## Background
Small job shops and training workshops turn round, square and octagonal stock on light lathes. Three jaws do not hold square bar, and four separately set jaws must be centred by hand for every piece. These shops need a hand-tightened, self-centring four-jaw lathe chuck. We plan 3,000 a year.

## Goals
- Hold bar from 4 to 50 mm across, rings from inside at bores of 55 to 140 mm, and discs from outside at 60 to 130 mm.
- Let 40 mm bar pass through from the spindle.
- Centre a test bar within 0.08 mm run-out.
- Grip with at least 20 kN in all when one person pushes with 400 N a hand, hands 150 mm apart.
- Go from the smallest bar to the largest in 20 turns of the hand or fewer.
- Stay tight once the hand lets go, and keep two thirds of a 20 kN grip at 2,200 rpm.
- The tightening tool must not be able to stay in the chuck when released.
- Carry a nameplate on the front.

## Constraints
- It mounts on an existing back plate: 160 mm across, spigot 130 mm in diameter and just under 5 mm high, with three clearance holes for M8 on a 142 mm circle. The plate is 12 mm thick there, and bolts enter from behind.
- No more than 110 mm from the back plate's face to the front of the jaws.
- Swing of 230 mm at the widest opening.
- No more than 8.5 kg ready to mount, without accessories, so that one person can lift it.
- It must survive 140 N m at the tightening tool, because users lean on it.
- It works among chips and coolant. It must take oil each shift without being opened, and come apart for cleaning with ordinary hand tools.

**Design reasoning**

## What the work asks of the jaws

Bar from 4 to 50 mm needs (50 − 4)/2 = 23 mm of jaw travel. Rings and discs need steps on the jaws as well. I take 32 mm of travel, so that two steps cover the rings with overlap.

There are three load cases:

- **Daily tightening:** 400 N × 0.15 m = 60 N m. The brief's 20 kN is 5 kN a jaw; I size for 6 kN.
- **Leaning on the key:** the brief says 140 N m; I design for 160 N m.
- **Speed:** 2,200 rpm is 230 rad/s, which pulls the jaws off the work.

## Four jaws from one turn

| Choice | Taken | Weighed | Why it loses |
|---|---|---|---|
| Moving the jaws | flat spiral, 8 mm pitch | axial wedge at 20° | 23/tan 20° = 63 mm of axial stroke; with jaws in front, 110 mm has no room for it |
| Turning the spiral | bevel pinion, 5 to 1 | bar in the scroll's rim | 60 N m × 5 = 300 N m at 400 N a hand puts the hands 750 mm apart |
| | | worm, 50 to 1 | 8/50 = 0.16 mm a turn, so 144 turns |
| Holding discs | second set of solid jaws | two-piece reversible jaws | a 14 mm counterbore for an M8 head leaves 2 mm a side in an 18 mm jaw, and the joint adds an error |

The scroll moves the jaws 8 mm a turn, or 1.6 mm for a turn of the key. Bar from 4 to 50 mm takes 23/1.6 = 14.4 turns.

The spiral also holds the grip. Its lead angle is atan(8/2πr): 2.0° at the innermost flank, radius 36, and 1.2° at the outermost, 62.5, far below a friction angle of 6 to 8°.

## Teeth that fit a spiral at every radius

A spiral's curvature changes along it, but a jaw tooth's does not. Each tooth is therefore a crescent. Its hollow flank has a radius of 63 mm, flatter than the outermost coil; its bulging flank has 35 mm, tighter than the innermost. It passes everywhere and bears near its middle. This also means that a solid jaw can't be turned end for end, hence the second set.

The spiral moves out 2 mm in a quarter turn, so each jaw's teeth stand 2 mm further out than the last jaw's. That makes eight different jaws. One to four dots pair each with its slot. Seven teeth a jaw keep at least two bearing, in either direction, over the 32 mm.

Risers at radii 33 and 58, with the noses 22 mm apart, reach bores of 46 to 110 and 96 to 160 mm. The other set, with its steps reversed, covers the same diameters from outside.

## Keeping the jaws from tipping

A jaw gripping at its tip is loaded 32.5 mm in front of the face and driven about 20 mm behind it. The moment is 6 kN × 52 mm = 312 N m. Two ribs in each slot carry it. With the jaw fully out, about 40 mm of guide still bears on two lips, 3.1 mm wide beside the jaw's corner reliefs: 6 × 312,000/(6.2 × 40²) ≈ 190 MPa at the ends. Plain grey iron would wear there, so the ribs are induction-hardened.

## Bringing the torque in

A 10-tooth pinion drives 50 bevel teeth on the scroll's back. At 160 N m its mean pitch radius of 10.4 mm gives 15.4 kN on a tooth. The pinion's teeth are 4.25 mm thick at the heel against the scroll's 3.35, because there are only ten to share the wear.

The pinion runs in the rim on a 30 mm journal and in the hub on a 13 mm pilot. The pilot takes about 8.5 kN. At its foot that is 8,500 × 11.5/214 ≈ 460 MPa, so the corner has a 1.2 mm fillet.

The teeth push the pinion outward with 15.4 × tan 30° × sin 11.3° = 1.7 kN. A 4.9 mm pin across a groove in the journal holds it, in double shear: 1,740/(2 × 18.9) = 46 MPa. Bending over the 15 mm it spans in the bore adds at most 1,740 × 15/(8 × 11.6) = 280 MPa.

Two pinions stand opposite each other, for balance and so that a socket is never far away.

The scroll is pushed forward against the cavity floor. The cover's collar lets it float back 0.08 mm. That uses 2 × 0.08 × tan 30° = 0.09 mm of the 0.25 mm bevel backlash, so the teeth never bind.

## A key that will not stay in

The square is 9.85 mm in a 10 mm socket. At 160 N m it sees 160,000/(0.208 × 9.85³) = 805 MPa in shear, about 0.9 of yield at 50 HRC. An 8 mm socket would take it to about 1,590 MPa, far past yield.

A spring on the shank stands 10 mm past the tip. With the key 12 mm in, it is squeezed 22 mm at 2.9 N/mm, or about 64 N, and throws the key out on release.

## Pieces at 3,000 a year

| Piece | Material | Process | What it asks of the shape |
|---|---|---|---|
| Body | cast iron GJL-300 | sand cast, turned, milled, ribs hardened, ground | slots open at both ends; hub and recess turned in one chucking |
| Scroll | 20MnCr5 | drop forged, machined, case-hardened, finished hard | grooves wider than the cutter |
| Pinion, 2 | 20MnCr5 | turned from bar, broached, teeth cut, case-hardened, ground | a neck for cutter run-out, chip room under the square |
| Jaws, 8 | 16MnCr5 | milled from flat bar, case-hardened, ground | reliefs beside the risers |
| Cover | cast iron | sand cast, turned, notched, drilled | collar and seat faced together |
| Retaining pin, 2 | C45 | turned, shank hardened | shank passes the tapped hole |
| Key shank and bar | 42CrMo4 | turned, hardened | flats end in a 2 mm radius |
| Key spring | spring steel | coiled | closed ends |
| Badge | aluminium 5052-H32 | laser-cut, painted | flat recess with room for glue |

The scroll is 126 mm across, so it is forged: a billet of thinner bar spreads out to the ring, which works its steel through.

Bought parts are three M5 × 16 cover screws, three M8 × 25 mounting bolts (13 mm engaged through a 12 mm plate), an M6 × 8 set screw and a 10 × 12 press-in ball oiler. The oiler's passage opens onto the scroll's bore.

## Order of assembly

1. Press in the oiler and bond the badge.
2. Slide the jaws into their slots, noses on one circle.
3. Lower the greased scroll onto the hub from behind.
4. Push in the pinions from the rim; their 28 mm tips pass the 30 mm bores. Screw in the pins.
5. Fit the cover, notches over the pilots, and its screws.
6. Put the bar through the key, tighten the set screw and push on the spring.

## Check against the brief

| Target | Verdict |
|---|---|
| Bar 4 to 50 mm | met: noses close to 2 and open to 66 mm |
| Bores 55 to 140, discs 60 to 130 mm | met: 46 to 160 mm for both |
| 40 mm bar through | met: 45 mm bore |
| Run-out 0.08 mm | to be tested; hub and jaw guides have 0.04 mm play, and noses are ground as a set |
| 20 kN by hand | to be tested; estimate 18 to 30 kN |
| 20 turns | met: 14.4 |
| Stays tight | met: lead angle 2.0° at most |
| Two thirds of grip at 2,200 rpm | met: outside jaws fully out lose 0.32 kg × 230² × 0.074 m = 1.25 kN each, leaving 75% of 20 kN |
| Tool cannot stay in | met: the spring pushes with 10 × 2.9 = 29 N or more wherever the square is engaged, and the key weighs 3 N |
| Nameplate | place met: 18 mm badge sunk in the front face; its lettering isn't drawn yet |
| Back plate | met: 130 mm recess 5 mm deep, M8 on 142 mm |
| 110 mm long | met: 97.5 mm |
| 230 mm swing | met: 204 mm |
| 8.5 kg | met: body 4.7 + jaws 1.3 + scroll 0.7 + cover 0.5 + pinions 0.3 = 7.5 kg |
| 140 N m | open: teeth, key, ribs and jaw feet to be worked out as below, then tested |
| Oiling, cleaning | met: front oiler; key, hex keys and screwdriver open it |

Of these weak spots I accept only the backlash; the others stay open:

- At 160 N m the bevel teeth are worked hard, at an estimated 2,500 MPa on the flank, and the key's square has little left. Both need a sum for repeated leaning before release; if it fails, the teeth need a larger module and the key a larger square.
- Full torque may also give up to 20 kN a jaw, which raises the rib pressure to about 630 MPa when only the tip grips. Bending of the ribs and of the jaws' 4 mm feet behind them must be worked out, and whichever fails made thicker.
- The 0.25 mm bevel backlash can be felt at the key.
- Nothing stops the jaws opening. Number 4 runs out of the spiral 12.5 mm past the rated travel. That is how sets are changed, but a jaw run too far out can fly off. Each jaw must get a line that meets the rim at full rated opening; it isn't in the model yet.
- Only close fits and the cover keep chips out, and the slots are open at their ends. Lasting among chips and coolant isn't shown; a trial in both must set how often to clean it.

design.py (build123d, millimetres) builds the pieces and their assembly, and ends with product, the parts list, where each made piece names the folder of its shop programs. Its other words: bodies: what moves as one, the first standing still; joins: how the copies of a body hold; joints: a tree, each at 0 in the pose drawn; flexible: thin and springy; stops: copies that meet at the end of a range; couples: gears, screws, belts and cables; order: each copy with the way it comes from, and how far; show: about six seconds of the product at work; stands: false if it is held, hung or bolted down; mounted: what a wall, door or bench holds; comes_out: pulls right out; beside: lies by the product; part_of: the larger machine; yearly: how many are made in a year; spec: the ratings, loads, sizes and flows of such a product.

FILE: design.py
"""Four-jaw self-centring scroll chuck, 160 mm, with its key, outside jaws and mounting bolts."""
from math import acos, asin, atan, cos, hypot, pi, radians, sin, tan

from build123d import *

# Body: z = 0 is its face, and depths run back from there
BODY_D, BODY_L, BORE, RIM_CHAMFER, EDGE = 160, 65, 45, 1.5, 0.5
RECESS_D, RECESS_DEPTH, BOLT_CIRCLE = 130, 5, 142  # plain-back mount 160, with 3 x M8
BOLT_D, BOLT_CORE, BOLT_THREAD, BOLT_HOLE, BOLT_L = 8, 6.8, 16, 21, 25
CAVITY_D, CAVITY_FLOOR, HUB_D, HUB_END, HUB_LEAD = 127, 18.2, 70, 52, 1
SCREW_CIRCLE, SCREW_D, SCREW_CORE, SCREW_THREAD, SCREW_HOLE, SCREW_L = 58, 5, 4.2, 13, 17, 16
REAR_ANGLES = (15, 135, 255)  # bolts and cover screws miss the pinions
SLOT_W, RIB_GAP, RIB_FRONT, RIB_BACK, UNDERCUT_W, SLOT_DEPTH = 18, 11, 4, 14, 20, 22.5
PINION_ANGLES, PINION_DEPTH, JOURNAL_D = (45, 225), 42, 30  # the second pinion
PILOT_D, PILOT_FLOOR = 13, 24.5
OILER_ANGLE, OILER_CIRCLE, OILER_D, OILER_L, OILER_OVERSIZE = 45, 67, 10, 12, 0.03  # press-in ball oiler, JB/T 7940.4
OILWAY_D, OILWAY_DEPTH = 4, 24  # opens onto the scroll's bore
BADGE_ANGLE, BADGE_CIRCLE, BADGE_D, BADGE_T, BADGE_SEAT_D, BADGE_SEAT_DEPTH = 225, 107, 18, 0.8, 19, 1
NUMBERS, DOT_D, DOT_PITCH, SLOT_DOTS, JAW_DOTS = (1, 2, 3, 4), 2, 3, 72, 76  # one to four dots pair each jaw with its slot
PLAY = 0.04  # of the running fits

# Scroll and pinions: z = 0 is the apex that their pitch cones share
SCROLL_D, SCROLL_BACK, SCROLL_FLOAT = 126, 10.5, 0.08  # the cover stops the scroll before the backlash is used up
SCROLL_FACE = PINION_DEPTH - CAVITY_FLOOR
PITCH, SPIRAL_W, SPIRAL_H, SPIRAL_START, SPIRAL_END = 8, 4, 4, 38, 60.5  # radii of the rib's middle
MODULE, PRESSURE_ANGLE, PINION_TEETH, SCROLL_TEETH = 2.5, 30, 10, 50  # straight bevel gears
PINION_ADDENDUM, PINION_FLANK, PINION_DEDENDUM, PINION_TOOTH = 2.4, 1.5, 2.4, 4.25  # at the heel; the flank ends so far under the pitch cone
SCROLL_ADDENDUM, SCROLL_FLANK, SCROLL_DEDENDUM, BACKLASH = 2, 2.2, 2.75, 0.25
SCROLL_TOOTH = pi * MODULE - PINION_TOOTH - BACKLASH
CONE = MODULE / 2 * hypot(PINION_TEETH, SCROLL_TEETH)
SCROLL_PHASE = PINION_ANGLES[0] + 180 / SCROLL_TEETH  # its first gap; a tooth faces each pinion
PILOT_END, TOE, HEEL, JOURNAL_START, PINION_END = 25.5, 42, 62, 65, 79  # along a pinion
PILOT_FILLET, TIP_D, NECK_D = 1.2, 28, 19  # the teeth are topped at the heel, to pass the journal's bore
SQUARE, SOCKET_CORNER, SOCKET_DEPTH, SOCKET_DRILL, SOCKET_HOLE, SOCKET_MOUTH = 10, 1, 12, 10.3, 13, 14  # for a 10 mm square key
PIN_STATION, PIN_OFFSET, PIN_HOLE_D, PIN_D, PIN_THREAD_D, PIN_TAPPED = 71, 13, 5, 4.9, 6, 10  # retaining pin, M6
PIN_HOLE_DEPTH, PIN_L, PIN_HEAD, PIN_SLOT_W, PIN_SLOT_DEPTH = 38, 37.5, 8, 1, 1.8  # it locks on its tip, under the back plate
PIN_CLEAR = 0.25  # to the root of its groove
GROOVES = ((NECK_D, (HEEL + JOURNAL_START) / 2, JOURNAL_START - HEEL), (2 * (PIN_OFFSET - PIN_CLEAR) - PIN_HOLE_D, PIN_STATION, PIN_HOLE_D))  # root, place, width

# Jaws: drawn about the chuck's axis, opened to 22
NOSE, JAW_L, JAW_TOP, JAW_FOOT, JAW_NECK, NOSE_LAND, JAW_CHAMFER = 11, 69, 32.5, 18, 10, 2, 1
JAW_W, JAW_END = SLOT_W - PLAY, NOSE + JAW_L
RISERS, TREADS, STEP_L = (33, 58), (6, 18.5), 25
PAD_H, PAD_START, PAD_END = 1.5, 3, 14  # from the riser
RISER_GROOVES, SERRATIONS, VEE = (5, 9), range(28, -3, -5), 1.2  # heights over the tread and over the face
CORNER_RELIEF = 0.4  # clears the corner that the wheel leaves in the slot
FIRST_TOOTH, JAW_TEETH, TOOTH_W, TOOTH_H = 16, 7, 3.88, 3.5  # from the nose on, so that two or more bear over the whole travel
CONTACT = PITCH / (2 * pi)  # the spiral's centre of curvature lies so far beside a jaw's middle
CLOSE, OPEN = NOSE_LAND / 2 - NOSE, BODY_D / 2 - RISERS[1]  # jaw travel: noses meet; the step fills a bore of 160

# Back cover, in the body's frame
COVER_D, COVER_FRONT, COVER_BACK, COLLAR_D, COLLAR_BORE = CAVITY_D - 0.4, 56.3, 59.8, 80, HUB_D + 0.4
COLLAR_END = PINION_DEPTH - SCROLL_BACK + SCROLL_FLOAT
NOTCH_W, NOTCH_FLOOR, SCREW_CLEAR, SCREW_SEAT_D, SCREW_SEAT_DEPTH = 16, 50, 5.5, 10, 3.2

# Key: z = 0 is its tip
KEY_D, KEY_L, KEY_SHOULDER, KEY_NECK_D, KEY_TIP_D, KEY_TIP_L, KEY_SQUARE = 19, 100, 35, 14.5, 13, 15, 9.85
KEY_RUNOUT = 2  # radius in which the square's flats end
BAR_D, BAR_L, BAR_HOLE, BAR_HEIGHT, GRUB_D, GRUB_L, KEY_CHAMFER = 10, 170, 10.1, 87, 6, 8, 1
SPRING_D, SPRING_WIRE, SPRING_L, SPRING_SEAT_D, SPRING_SEAT_L = 18, 1.5, 45, 15.3, 3  # the end coil is sprung over the seat

POSE = 19
UP, DOWN = (Align.CENTER, Align.CENTER, Align.MIN), (Align.CENTER, Align.CENTER, Align.MAX)


def polar(radius, angle):
    return radius * cos(radians(angle)), radius * sin(radians(angle))


BOLTS = [polar(BOLT_CIRCLE / 2, a) for a in REAR_ANGLES]
SCREWS = [polar(SCREW_CIRCLE / 2, a) for a in REAR_ANGLES]
PINS = [tuple(Vector(PIN_STATION, PIN_OFFSET).rotate(Axis.Z, a))[:2] for a in PINION_ANGLES]
OILER, BADGE = polar(OILER_CIRCLE / 2, OILER_ANGLE), polar(BADGE_CIRCLE / 2, BADGE_ANGLE)
PINION_PLANES = [Plane((0, 0, -PINION_DEPTH), x_dir=(0, 0, 1), z_dir=(*polar(1, a), 0)) for a in PINION_ANGLES]


def turned(*outline):
    """A solid of revolution about z, from its (radius, z) corners."""
    with BuildPart() as part:
        with BuildSketch(Plane.XZ):
            Polygon(*outline, align=None)
        revolve(axis=Axis.Z)
    return part.part


def dots(number):
    """Where the dots of a number lie, from the middle of their row."""
    return [DOT_PITCH * (k - (number - 1) / 2) for k in range(number)]


def make_body():
    rim, bore, hub = BODY_D / 2, BORE / 2, (HUB_D - PLAY) / 2
    with BuildPart() as body:
        add(turned((bore, -RIM_CHAMFER), (bore + RIM_CHAMFER, 0), (rim - RIM_CHAMFER, 0), (rim, -RIM_CHAMFER),
                   (rim, EDGE - BODY_L), (rim - EDGE, -BODY_L), (RECESS_D / 2 + EDGE, -BODY_L), (RECESS_D / 2, EDGE - BODY_L),
                   (RECESS_D / 2, RECESS_DEPTH - BODY_L), (CAVITY_D / 2, RECESS_DEPTH - BODY_L), (CAVITY_D / 2, -CAVITY_FLOOR),
                   (hub, -CAVITY_FLOOR), (hub, HUB_LEAD - HUB_END), (hub - HUB_LEAD, -HUB_END), (bore, -HUB_END)))
        for plane in (Plane.XZ, Plane.YZ):  # jaw slots, with a guide rib on each side
            with BuildSketch(plane):
                for width, front, back in ((SLOT_W, 0, RIB_FRONT), (RIB_GAP, RIB_FRONT, RIB_BACK), (UNDERCUT_W, RIB_BACK, SLOT_DEPTH)):
                    with Locations((0, -(front + back) / 2)):
                        Rectangle(width, back - front)
            extrude(amount=BODY_D, both=True, mode=Mode.SUBTRACT)
        with Locations([(*polar(SLOT_DOTS + dot, 90 * (n - 1)), -SLOT_DEPTH) for n in NUMBERS for dot in dots(n)]):
            Cone(0, DOT_D / 2, DOT_D / 2, align=DOWN, mode=Mode.SUBTRACT)
        for plane in PINION_PLANES:
            for d, start in ((JOURNAL_D, TOE), (PILOT_D, PILOT_FLOOR)):
                with Locations(plane.offset(start)):
                    Cylinder(d / 2, rim, align=UP, mode=Mode.SUBTRACT)
        with Locations(OILER):
            CounterBoreHole(OILWAY_D / 2, OILER_D / 2, OILER_L, OILWAY_DEPTH)
        chamfer(body.edges(Select.LAST).sort_by(Axis.Z)[-1], EDGE)
        with Locations(BADGE):
            Hole(BADGE_SEAT_D / 2, BADGE_SEAT_DEPTH)
        chamfer(body.edges(Select.LAST).sort_by(Axis.Z)[-1], BADGE_T)
        with Locations([Pos(*at, -BODY_L) * Rot(X=180) for at in BOLTS]):
            CounterBoreHole(BOLT_CORE / 2, BOLT_D / 2, BOLT_THREAD, BOLT_HOLE)
        with Locations([Pos(*at, -BODY_L) * Rot(X=180) for at in PINS]):
            CounterBoreHole(PIN_HOLE_D / 2, PIN_THREAD_D / 2, PIN_TAPPED, PIN_HOLE_DEPTH)
        with Locations([Pos(*at, -HUB_END) * Rot(X=180) for at in SCREWS]):
            CounterBoreHole(SCREW_CORE / 2, SCREW_D / 2, SCREW_THREAD, SCREW_HOLE)
    return body.part


def cone_angle(teeth, height=0):
    """Half the angle of the cone that stands so high over a bevel gear's pitch cone at its heel."""
    return asin(teeth * MODULE / 2 / CONE) + atan(height / CONE)


def flank_ray(teeth, tooth, height, side):
    """The way from the apex along a tooth gap: on its flanks (side 1, -1), which are spherical involutes, or in its middle (0)."""
    pitch, cone = cone_angle(teeth), cone_angle(teeth, height)
    base = asin(sin(pitch) * cos(radians(PRESSURE_ANGLE)))
    at_pitch, here = [acos(cos(c) / cos(base)) / sin(base) - acos(tan(base) / tan(c)) if c > base else 0 for c in (pitch, cone)]
    turn = side * (pi / teeth - tooth / (teeth * MODULE) + here - at_pitch)
    return Vector(sin(cone) * cos(turn), sin(cone) * sin(turn), cos(cone))


def tooth_gap(teeth, tooth, addendum, flank, dedendum):
    """One gap of a straight bevel gear, with a round root."""
    across = Plane((0, 0, 0), x_dir=Vector(0, 1, 0), z_dir=flank_ray(teeth, tooth, 0, 0))
    heights = [k / 7 * (addendum + flank + EDGE) - flank for k in range(8)]

    def corner(height, side):
        ray = across.to_local_coords(flank_ray(teeth, tooth, height, side))
        return ray.X / ray.Z * distance, ray.Y / ray.Z * distance

    with BuildPart() as gap:
        for distance in (TOE - 2, JOURNAL_START + EDGE):
            with BuildSketch(across.offset(distance)):
                with BuildLine():
                    left, right = [Spline([corner(h, side) for h in heights]) for side in (1, -1)]
                    ThreePointArc(left @ 0, corner(-dedendum, 0), right @ 0)
                    Polyline(left @ 1, corner(2 * addendum, 0), right @ 1)
                make_face()
        loft(ruled=True)
    return gap.part


def spiral_point(radius, offset=0):
    """Where the rib's middle has that radius, moved outward by offset. It grows anticlockwise, so a clockwise key closes."""
    return polar(radius + offset, (radius - FIRST_TOOTH - PITCH / 2) / PITCH * 360)


def spiral(start, end, offset=0):
    """The Archimedean spiral between two radii, as three-point arcs of an eighth of a turn."""
    count = round(abs(end - start) / PITCH * 8)
    return [[spiral_point(start + (end - start) * (k + f) / count, offset) for f in (0, 0.5, 1)] for k in range(count)]


def rib_outline(half):
    """Arcs all round the spiral rib at that distance from its middle, clockwise, with round ends."""
    def end(radius, way):
        middle = Vector(spiral_point(radius))
        points = [tuple(middle + (middle.normalized() * -way * half).rotate(Axis.Z, -45 * k))[:2] for k in range(5)]
        return points[:3], points[2:]
    return [*spiral(SPIRAL_END, SPIRAL_START, half), *end(SPIRAL_START, -1), *spiral(SPIRAL_START, SPIRAL_END, -half), *end(SPIRAL_END, 1)]


def make_scroll():
    rim, slope, floor = SCROLL_D / 2, tan(cone_angle(SCROLL_TEETH, SCROLL_ADDENDUM)), SCROLL_FACE - SPIRAL_H
    gap = tooth_gap(SCROLL_TEETH, SCROLL_TOOTH, SCROLL_ADDENDUM, SCROLL_FLANK, SCROLL_DEDENDUM)
    with BuildPart() as scroll:
        add(turned((HUB_D / 2, floor - EDGE), (HUB_D / 2 + EDGE, floor), (rim, floor), (rim, rim / slope), (TOE, TOE / slope), (TOE, SCROLL_BACK),
                   (HUB_D / 2 + EDGE, SCROLL_BACK), (HUB_D / 2, SCROLL_BACK + EDGE)))
        with PolarLocations(0, SCROLL_TEETH, SCROLL_PHASE):
            add(gap, mode=Mode.SUBTRACT)
        with BuildSketch(Plane.XY.offset(floor)):
            with BuildLine():
                for arc in rib_outline(SPIRAL_W / 2):
                    ThreePointArc(*arc)
            make_face()
        extrude(amount=SPIRAL_H, dir=(0, 0, 1))
    return scroll.part


def make_pinion():
    pilot, journal, slope = (PILOT_D - PLAY) / 2, (JOURNAL_D - PLAY) / 2, tan(cone_angle(PINION_TEETH, PINION_ADDENDUM))
    gap = tooth_gap(PINION_TEETH, PINION_TOOTH, PINION_ADDENDUM, PINION_FLANK, PINION_DEDENDUM)
    with BuildPart() as pinion:
        add(turned((0, PILOT_END), (pilot - EDGE, PILOT_END), (pilot, PILOT_END + EDGE), (pilot, TOE), (TOE * slope, TOE),
                   (TIP_D / 2, TIP_D / 2 / slope), (TIP_D / 2, JOURNAL_START), (journal - EDGE, JOURNAL_START), (journal, JOURNAL_START + EDGE),
                   (journal, PINION_END - EDGE), (journal - EDGE, PINION_END), (0, PINION_END)))
        fillet(pinion.edges().filter_by(GeomType.CIRCLE).filter_by_position(Axis.Z, TOE, TOE).sort_by(SortBy.RADIUS)[0], PILOT_FILLET)
        with BuildSketch(Plane.XZ):  # the cutter's run-out, and the groove for the retaining pin
            for root, station, width in GROOVES:
                with Locations((root / 2, station)):
                    SlotOverall(journal, width, align=(Align.MIN, Align.CENTER))
        revolve(axis=Axis.Z, mode=Mode.SUBTRACT)
        with PolarLocations(0, PINION_TEETH):
            add(gap, mode=Mode.SUBTRACT)
        with Locations((0, 0, PINION_END)):
            CounterSinkHole(SOCKET_DRILL / 2, SOCKET_MOUTH / 2, SOCKET_HOLE, 90)
        with BuildSketch(Plane.XY.offset(PINION_END)):
            RectangleRounded(SQUARE, SQUARE, SOCKET_CORNER)
        extrude(amount=-SOCKET_DEPTH, mode=Mode.SUBTRACT)
    return pinion.part


def jaw_steps(outside):
    """Riser radius and tread height of both steps, the upper one first; the way in which the treads run from the risers; their centre.
    Hollow risers are ground wide open and bulging ones closed, so that each bears at its middle on any work."""
    travel, way = (OPEN, -1) if outside else (CLOSE, 1)
    return [(riser + travel, tread) for riser, tread in zip(RISERS[::way], TREADS[::-1])], way, -travel


def tooth_radii(number):
    """Each jaw's teeth stand a quarter pitch further out than those of the one before."""
    return [FIRST_TOOTH + PITCH * (k + (number - 1) / 4) for k in range(JAW_TEETH)]


def tooth_flanks(radius):
    """Centre and radius of a crescent tooth's flanks: one bulges as the innermost coil, one is hollow as the outermost."""
    return ((radius + (TOOTH_W - HUB_D) / 2, CONTACT), HUB_D / 2), ((radius - (TOOTH_W + SCROLL_D) / 2, CONTACT), SCROLL_D / 2)


def make_jaw(number, outside=False):
    steps, way, centre = jaw_steps(outside)
    with BuildPart() as jaw:
        with BuildSketch(Plane.XY.offset(-JAW_FOOT - TOOTH_H)):
            shoulder = NOSE + (JAW_W - NOSE_LAND) / 2
            Polygon((NOSE, -NOSE_LAND / 2), (shoulder, -JAW_W / 2), (BODY_D, -JAW_W / 2),
                    (BODY_D, JAW_W / 2), (shoulder, JAW_W / 2), (NOSE, NOSE_LAND / 2), align=None)
            Circle(JAW_END, mode=Mode.INTERSECT)
        extrude(amount=TOOTH_H + JAW_FOOT + JAW_TOP)
        with BuildSketch(Plane.XY.offset(-JAW_FOOT)):  # the foot, cut away round its teeth
            Rectangle(2 * BODY_D, SLOT_W + 2)
            for radius in tooth_radii(number):
                bulge, hollow = (Pos(*at) * Circle(r, mode=Mode.PRIVATE) for at, r in tooth_flanks(radius))
                add(bulge - hollow, mode=Mode.SUBTRACT)
        extrude(amount=-TOOTH_H, mode=Mode.SUBTRACT)
        with Locations([Pos(JAW_DOTS, dot, -JAW_FOOT) * Rot(X=180) for dot in dots(number)]):
            Cone(0, DOT_D / 2, DOT_D / 2, align=DOWN, mode=Mode.SUBTRACT)
        with BuildSketch(Plane.YZ):  # guide grooves
            with Locations([(side * (JAW_NECK + JAW_W) / 2, -(RIB_FRONT + RIB_BACK) / 2) for side in (1, -1)]):
                Rectangle(JAW_W, RIB_BACK - RIB_FRONT + PLAY)
            with Locations([(side * JAW_W / 2, -RIB_FRONT) for side in (1, -1)]):
                Rectangle(2 * CORNER_RELIEF, 2 * CORNER_RELIEF)
        extrude(amount=BODY_D, mode=Mode.SUBTRACT)
        for riser, tread in steps:  # a step with its raised pad and its two grooves
            with BuildSketch(Plane.XZ):
                with Locations((centre + riser, tread)):
                    corners = [(0, 0), (PAD_START, 0), (PAD_START, PAD_H), (PAD_END, PAD_H), (PAD_END, 0), (STEP_L + 1, 0), (STEP_L + 1, JAW_TOP), (0, JAW_TOP)]
                    Polygon([(way * r, z) for r, z in corners][::way], align=None)
                    with Locations([(0, height) for height in RISER_GROOVES]):
                        RegularPolygon(VEE, 4)
            revolve(axis=Axis((centre, 0, 0), (0, 0, 1)), mode=Mode.SUBTRACT)
        if not outside:
            with BuildSketch(Plane.XZ):
                with Locations([(NOSE, height) for height in SERRATIONS]):
                    RegularPolygon(VEE, 4)
            extrude(amount=JAW_W, both=True, mode=Mode.SUBTRACT)
        pad_sides = [e for e in jaw.edges().filter_by(Axis.X) if round(e.center().Z - PAD_H, 3) in TREADS]
        chamfer([*jaw.edges().group_by(Axis.Z)[-1], *pad_sides], JAW_CHAMFER)
        lips = ((steps[1][0], TREADS[1]), (JAW_END, TREADS[0]))  # where the middle step and the heel fall away
        chamfer([e for e in jaw.edges().filter_by(GeomType.CIRCLE) if (round(e.radius, 3), round(e.center().Z, 3)) in lips], EDGE)
    return jaw.part


def make_cover():
    with BuildPart() as cover:
        add(turned((BORE / 2, -COVER_BACK), (COVER_D / 2 - EDGE, -COVER_BACK), (COVER_D / 2, EDGE - COVER_BACK), (COVER_D / 2, -COVER_FRONT),
                   (COLLAR_D / 2, -COVER_FRONT), (COLLAR_D / 2, -COLLAR_END), (COLLAR_BORE / 2, -COLLAR_END),
                   (COLLAR_BORE / 2, -HUB_END), (BORE / 2, -HUB_END)))
        with Locations((0, 0, -NOTCH_FLOOR)):  # notches over the pinions' pilots
            Box(COVER_D, NOTCH_W, NOTCH_FLOOR, rotation=(0, 0, PINION_ANGLES[0]), align=UP, mode=Mode.SUBTRACT)
        with Locations([Pos(*at, -COVER_BACK) * Rot(X=180) for at in SCREWS]):
            CounterBoreHole(SCREW_CLEAR / 2, SCREW_SEAT_D / 2, SCREW_SEAT_DEPTH)
    return cover.part


def make_retaining_pin():
    with BuildPart() as pin:
        add(turned((0, 0), (PIN_THREAD_D / 2 - EDGE, 0), (PIN_THREAD_D / 2, EDGE), (PIN_THREAD_D / 2, PIN_HEAD - EDGE),
                   (PIN_D / 2, PIN_HEAD), (PIN_D / 2, PIN_L - EDGE), (PIN_D / 2 - EDGE, PIN_L), (0, PIN_L)))
        Box(PIN_THREAD_D, PIN_SLOT_W, PIN_SLOT_DEPTH, align=UP, mode=Mode.SUBTRACT)
    return pin.part


def make_badge():
    with BuildPart() as badge:
        Cylinder(BADGE_D / 2, BADGE_T, align=UP)
    return badge.part


def make_key_shank():
    tip, neck, seat, shank = KEY_TIP_D / 2, KEY_NECK_D / 2, SPRING_SEAT_D / 2, KEY_D / 2
    with BuildPart() as key:
        add(turned((0, 0), (tip - 2 * KEY_CHAMFER, 0), (tip, 2 * KEY_CHAMFER), (tip, KEY_TIP_L), (neck, KEY_TIP_L + KEY_CHAMFER),
                   (neck, KEY_SHOULDER - SPRING_SEAT_L - KEY_CHAMFER), (seat, KEY_SHOULDER - SPRING_SEAT_L), (seat, KEY_SHOULDER),
                   (shank, KEY_SHOULDER), (shank, KEY_L - KEY_CHAMFER), (shank - KEY_CHAMFER, KEY_L), (0, KEY_L)))
        with BuildSketch(Plane.XZ, Plane.YZ):  # the flats of the square
            with GridLocations(KEY_SQUARE + KEY_D, 0, 2, 1):
                RectangleRounded(KEY_D, 2 * KEY_TIP_L, KEY_RUNOUT)
        extrude(amount=shank, both=True, mode=Mode.SUBTRACT)
        with Locations((0, 0, BAR_HEIGHT)):
            Cylinder(BAR_HOLE / 2, 2 * KEY_D, rotation=(0, 90, 0), mode=Mode.SUBTRACT)
            Cylinder(GRUB_D / 2, KEY_L, align=UP, mode=Mode.SUBTRACT)
    return key.part


def make_key_bar():
    with BuildPart() as bar:
        Cylinder(BAR_D / 2, BAR_L)
        chamfer(bar.edges().filter_by(GeomType.CIRCLE), KEY_CHAMFER)
    return bar.part


def make_key_spring():
    with BuildPart() as spring:
        Cylinder(SPRING_D / 2, SPRING_L, align=UP)
        Hole(SPRING_D / 2 - SPRING_WIRE)
    return spring.part


def make_oiler():
    with BuildPart() as oiler:
        Cylinder((OILER_D + OILER_OVERSIZE) / 2, OILER_L, align=DOWN)
        chamfer(oiler.edges().filter_by(GeomType.CIRCLE), EDGE)
        CounterSinkHole(2, 2.5, 2, 90)
        with Locations((0, 0, -2.5)):
            Sphere(2.4)
    return oiler.part


def make_screw(d, length, head_d, head_h, key, dome=0):
    """A socket screw, bearing on z = 0."""
    with BuildPart() as screw:
        Cylinder(head_d / 2, head_h, align=UP)
        fillet(screw.edges().sort_by(Axis.Z)[-1], dome or EDGE)
        Cylinder(d / 2, length, align=DOWN)
        with BuildSketch(Plane.XY.offset(head_h)):
            RegularPolygon(key / 2, 6, major_radius=False)
        extrude(amount=-0.6 * head_h, mode=Mode.SUBTRACT)
    return screw.part


def make_set_screw():
    with BuildPart() as screw:
        Cylinder(GRUB_D / 2, GRUB_L, align=DOWN)
        chamfer(screw.edges().sort_by(Axis.Z)[0], KEY_CHAMFER)
        with BuildSketch():
            RegularPolygon(1.5, 6, major_radius=False)
        extrude(amount=-3.5, mode=Mode.SUBTRACT)
    return screw.part


CHUCK = Pos(0, 0, BODY_D / 2) * Rot(X=90) * Rot(Z=POSE)
KEY = Pos(135, 110, KEY_D / 2) * Rot(X=-90)
SPARES = [Pos(25, 90 + 22 * k, JAW_FOOT + TOOTH_H) for k in range(4)]

if __name__ == "__main__":
    pinion, pin = make_pinion(), make_retaining_pin()
    screw, bolt = make_screw(SCREW_D, SCREW_L, 9.5, 2.75, 3, dome=2.2), make_screw(BOLT_D, BOLT_L, 13, 8, 6)
    assembly = Compound(children=[
        CHUCK * make_body(),  # Body-1
        CHUCK * Pos(0, 0, -PINION_DEPTH) * make_scroll(),  # Scroll-1
        *[CHUCK * plane.location * pinion for plane in PINION_PLANES],  # Pinion
        *[CHUCK * Pos(*at, PIN_HOLE_DEPTH - PIN_L - BODY_L) * pin for at in PINS],  # Retaining pin
        CHUCK * make_jaw(1),  # Inside jaw 1-1
        CHUCK * Rot(Z=90) * make_jaw(2),  # Inside jaw 2-1
        CHUCK * Rot(Z=180) * make_jaw(3),  # Inside jaw 3-1
        CHUCK * Rot(Z=270) * make_jaw(4),  # Inside jaw 4-1
        CHUCK * make_cover(),  # Back cover-1
        *[CHUCK * Pos(*at, SCREW_SEAT_DEPTH - COVER_BACK) * Rot(X=180) * screw for at in SCREWS],  # Cover screw
        CHUCK * Pos(*OILER) * make_oiler(),  # Oiler-1
        CHUCK * Pos(*BADGE, -BADGE_SEAT_DEPTH) * make_badge(),  # Badge-1
        SPARES[0] * make_jaw(1, outside=True),  # Outside jaw 1-1
        SPARES[1] * make_jaw(2, outside=True),  # Outside jaw 2-1
        SPARES[2] * make_jaw(3, outside=True),  # Outside jaw 3-1
        SPARES[3] * make_jaw(4, outside=True),  # Outside jaw 4-1
        *[Pos(160, 135 + 18 * k, 8) * Rot(X=180) * bolt for k in range(3)],  # Mounting bolt
        KEY * make_key_shank(),  # Key shank-1
        KEY * Pos(0, 0, BAR_HEIGHT) * Rot(Y=90) * make_key_bar(),  # Key bar-1
        KEY * Pos(0, 0, KEY_L) * make_set_screw(),  # Set screw-1
        KEY * Pos(0, 0, KEY_SHOULDER - SPRING_L) * make_key_spring(),  # Key spring-1
    ])


def point(x, y, z):
    """A point of the chuck, in the product's frame."""
    return list((CHUCK * Pos(x, y, z)).position)


def radial(angle):
    return list(Vector(point(*polar(1, angle), 0)) - Vector(point(0, 0, 0)))


FRONT, BACK = [0, -1, 0], [0, 1, 0]
RATIO = SCROLL_TEETH / PINION_TEETH
SCROLL_RANGE = [-OPEN / PITCH * 360, -CLOSE / PITCH * 360]
KEY_RANGE = [-RATIO * turn for turn in SCROLL_RANGE[::-1]]
JAW_STEEL = {"material": "case-hardening steel 16MnCr5", "finish": "ground steel"}
GEAR_STEEL = {"material": "case-hardening steel 20MnCr5", "finish": "ground steel"}
KEY_STEEL = {"material": "alloy steel 42CrMo4", "finish": "blackened steel"}

product = {
    "name": "Four-jaw self-centring lathe chuck, 160 mm",
    "yearly": 3000,
    "pieces": {
        "Body": {"folder": "body", "material": "cast iron GJL-300", "finish": "ground steel",  # bright ground iron
                 "threads": [{"male": False, "d": PIN_THREAD_D, "pitch": 1, "from": [*p, -BODY_L], "to": [*p, PIN_TAPPED - BODY_L]} for p in PINS]},
        "Scroll": {"folder": "scroll", **GEAR_STEEL},
        "Pinion": {"folder": "pinion", **GEAR_STEEL},
        "Retaining pin": {"folder": "retaining_pin", "material": "steel C45", "finish": "blackened steel",
                          "threads": [{"male": True, "d": PIN_THREAD_D, "pitch": 1, "from": [0, 0, 0], "to": [0, 0, PIN_HEAD]}]},
        **{f"Inside jaw {n}": {"folder": f"inside_jaw_{n}", **JAW_STEEL} for n in NUMBERS},
        **{f"Outside jaw {n}": {"folder": f"outside_jaw_{n}", **JAW_STEEL} for n in NUMBERS},
        "Back cover": {"folder": "back_cover", "material": "cast iron", "finish": "cast iron"},
        "Badge": {"folder": "badge", "material": "aluminium 5052-H32", "finish": "black paint"},
        "Key shank": {"folder": "key_shank", **KEY_STEEL},
        "Key bar": {"folder": "key_bar", **KEY_STEEL},
        "Key spring": {"folder": "key_spring", "material": "spring steel", "finish": "blackened steel", "flexible": True},
        "Cover screw": {"bought": f"ISO7380 M{SCREW_D}x{SCREW_L}", "finish": "blackened steel"},
        "Mounting bolt": {"bought": f"ISO4762 M{BOLT_D}x{BOLT_L}", "finish": "blackened steel"},
        "Set screw": {"bought": f"ISO4026 M{GRUB_D}x{GRUB_L}", "finish": "blackened steel"},
        "Oiler": {"bought": f"press-in ball oiler JB/T 7940.4 {OILER_D} x {OILER_L}", "material": "brass", "finish": "brass", "grams": 5},
    },
    "bodies": {"body": ["Body-1"], "scroll": ["Scroll-1"], "pinion": ["Pinion-1"], "idle pinion": ["Pinion-2"],
               **{f"jaw {n}": [f"Inside jaw {n}-1"] for n in NUMBERS}},
    "joins": [["Oiler-1", "Body-1", "press"], ["Badge-1", "Body-1", "glue"], ["Key spring-1", "Key shank-1", "press"]],
    # "key" is the pinion that the key is put into; either will do. The ranges end at the largest rated size:
    # nothing stops them there, since the jaws are wound out to be changed; number 4 comes free first, 12.5 further on
    "joints": [
        {"name": "key", "type": "hinge", "on": "body", "moves": "pinion", "at": point(0, 0, -PINION_DEPTH), "axis": radial(PINION_ANGLES[0]), "range": KEY_RANGE},
        {"name": "idler", "type": "hinge", "on": "body", "moves": "idle pinion", "at": point(0, 0, -PINION_DEPTH), "axis": radial(PINION_ANGLES[1])},
        {"name": "scroll", "type": "hinge", "on": "body", "moves": "scroll", "at": point(0, 0, -PINION_DEPTH), "axis": FRONT},
        *[{"name": f"jaw {n}", "type": "slide", "on": "body", "moves": f"jaw {n}", "at": point(0, 0, -RIB_FRONT), "axis": radial(90 * (n - 1)),
           "range": [CLOSE, OPEN], "comes_out": True} for n in NUMBERS]],
    "couples": [
        {"follows": "scroll", "drive": "key", "ratio": -1 / RATIO, "between": ["Scroll-1", "Pinion-1"]},
        {"follows": "idler", "drive": "scroll", "ratio": -RATIO, "between": ["Pinion-2", "Scroll-1"]},
        *[{"follows": f"jaw {n}", "drive": "scroll", "ratio": -PITCH / 360, "between": [f"Inside jaw {n}-1", "Scroll-1"]} for n in NUMBERS]],
    "stops": [{"joint": "key", "at": KEY_RANGE[0], "between": ["Inside jaw 1-1", "Inside jaw 2-1"]}],
    "order": [
        {"put": ["Body-1"]},
        {"put": ["Oiler-1", "Badge-1"], "from": FRONT, "travel": 20},
        *[{"put": [f"Inside jaw {n}-1"], "from": radial(90 * (n - 1)), "travel": 75} for n in NUMBERS],
        {"put": ["Scroll-1"], "from": BACK, "travel": 55},
        *[{"put": [f"Pinion-{k + 1}"], "from": radial(angle), "travel": 55} for k, angle in enumerate(PINION_ANGLES)],
        {"put": ["Retaining pin-1", "Retaining pin-2"], "from": BACK, "travel": 40},
        {"put": ["Back cover-1"], "from": BACK, "travel": 40},
        {"put": [f"Cover screw-{k}" for k in (1, 2, 3)], "from": BACK, "travel": 30},
        {"group": "key", "steps": [
            {"put": ["Key shank-1"]},
            {"put": ["Key bar-1"], "from": [1, 0, 0], "travel": 100},
            {"put": ["Set screw-1"], "from": BACK, "travel": 12},
            {"put": ["Key spring-1"], "from": FRONT, "travel": 40}]},
        {"put": ["@key"], "from": [0, 0, 1], "travel": 30},
        {"put": [*(f"Outside jaw {n}-1" for n in NUMBERS), *(f"Mounting bolt-{k}" for k in (1, 2, 3))], "from": [0, 0, 1], "travel": 60}],
    "show": [{"move": {"key": KEY_RANGE[1]}, "seconds": 2.5}, {"move": {"key": KEY_RANGE[0]}, "seconds": 3}, {"move": {"key": 0}, "seconds": 1}],
    "stands": False, "mounted": ["Body-1"], "part_of": "lathe",
    "beside": ["Key shank-1", "Key bar-1", "Set screw-1", "Key spring-1", *(f"Outside jaw {n}-1" for n in NUMBERS), *(f"Mounting bolt-{k}" for k in (1, 2, 3))],
    "spec": {"mates": [["Body-1", "plain chuck 160"]],
             "work": [{"drive": "key", "by": "arm", "out": "jaw 1", "travel": OPEN - CLOSE, "newtons": 6000}],  # a jaw's share of 24 kN
             "loads": [{"joint": "key", "newton_metres": 160}]},
}
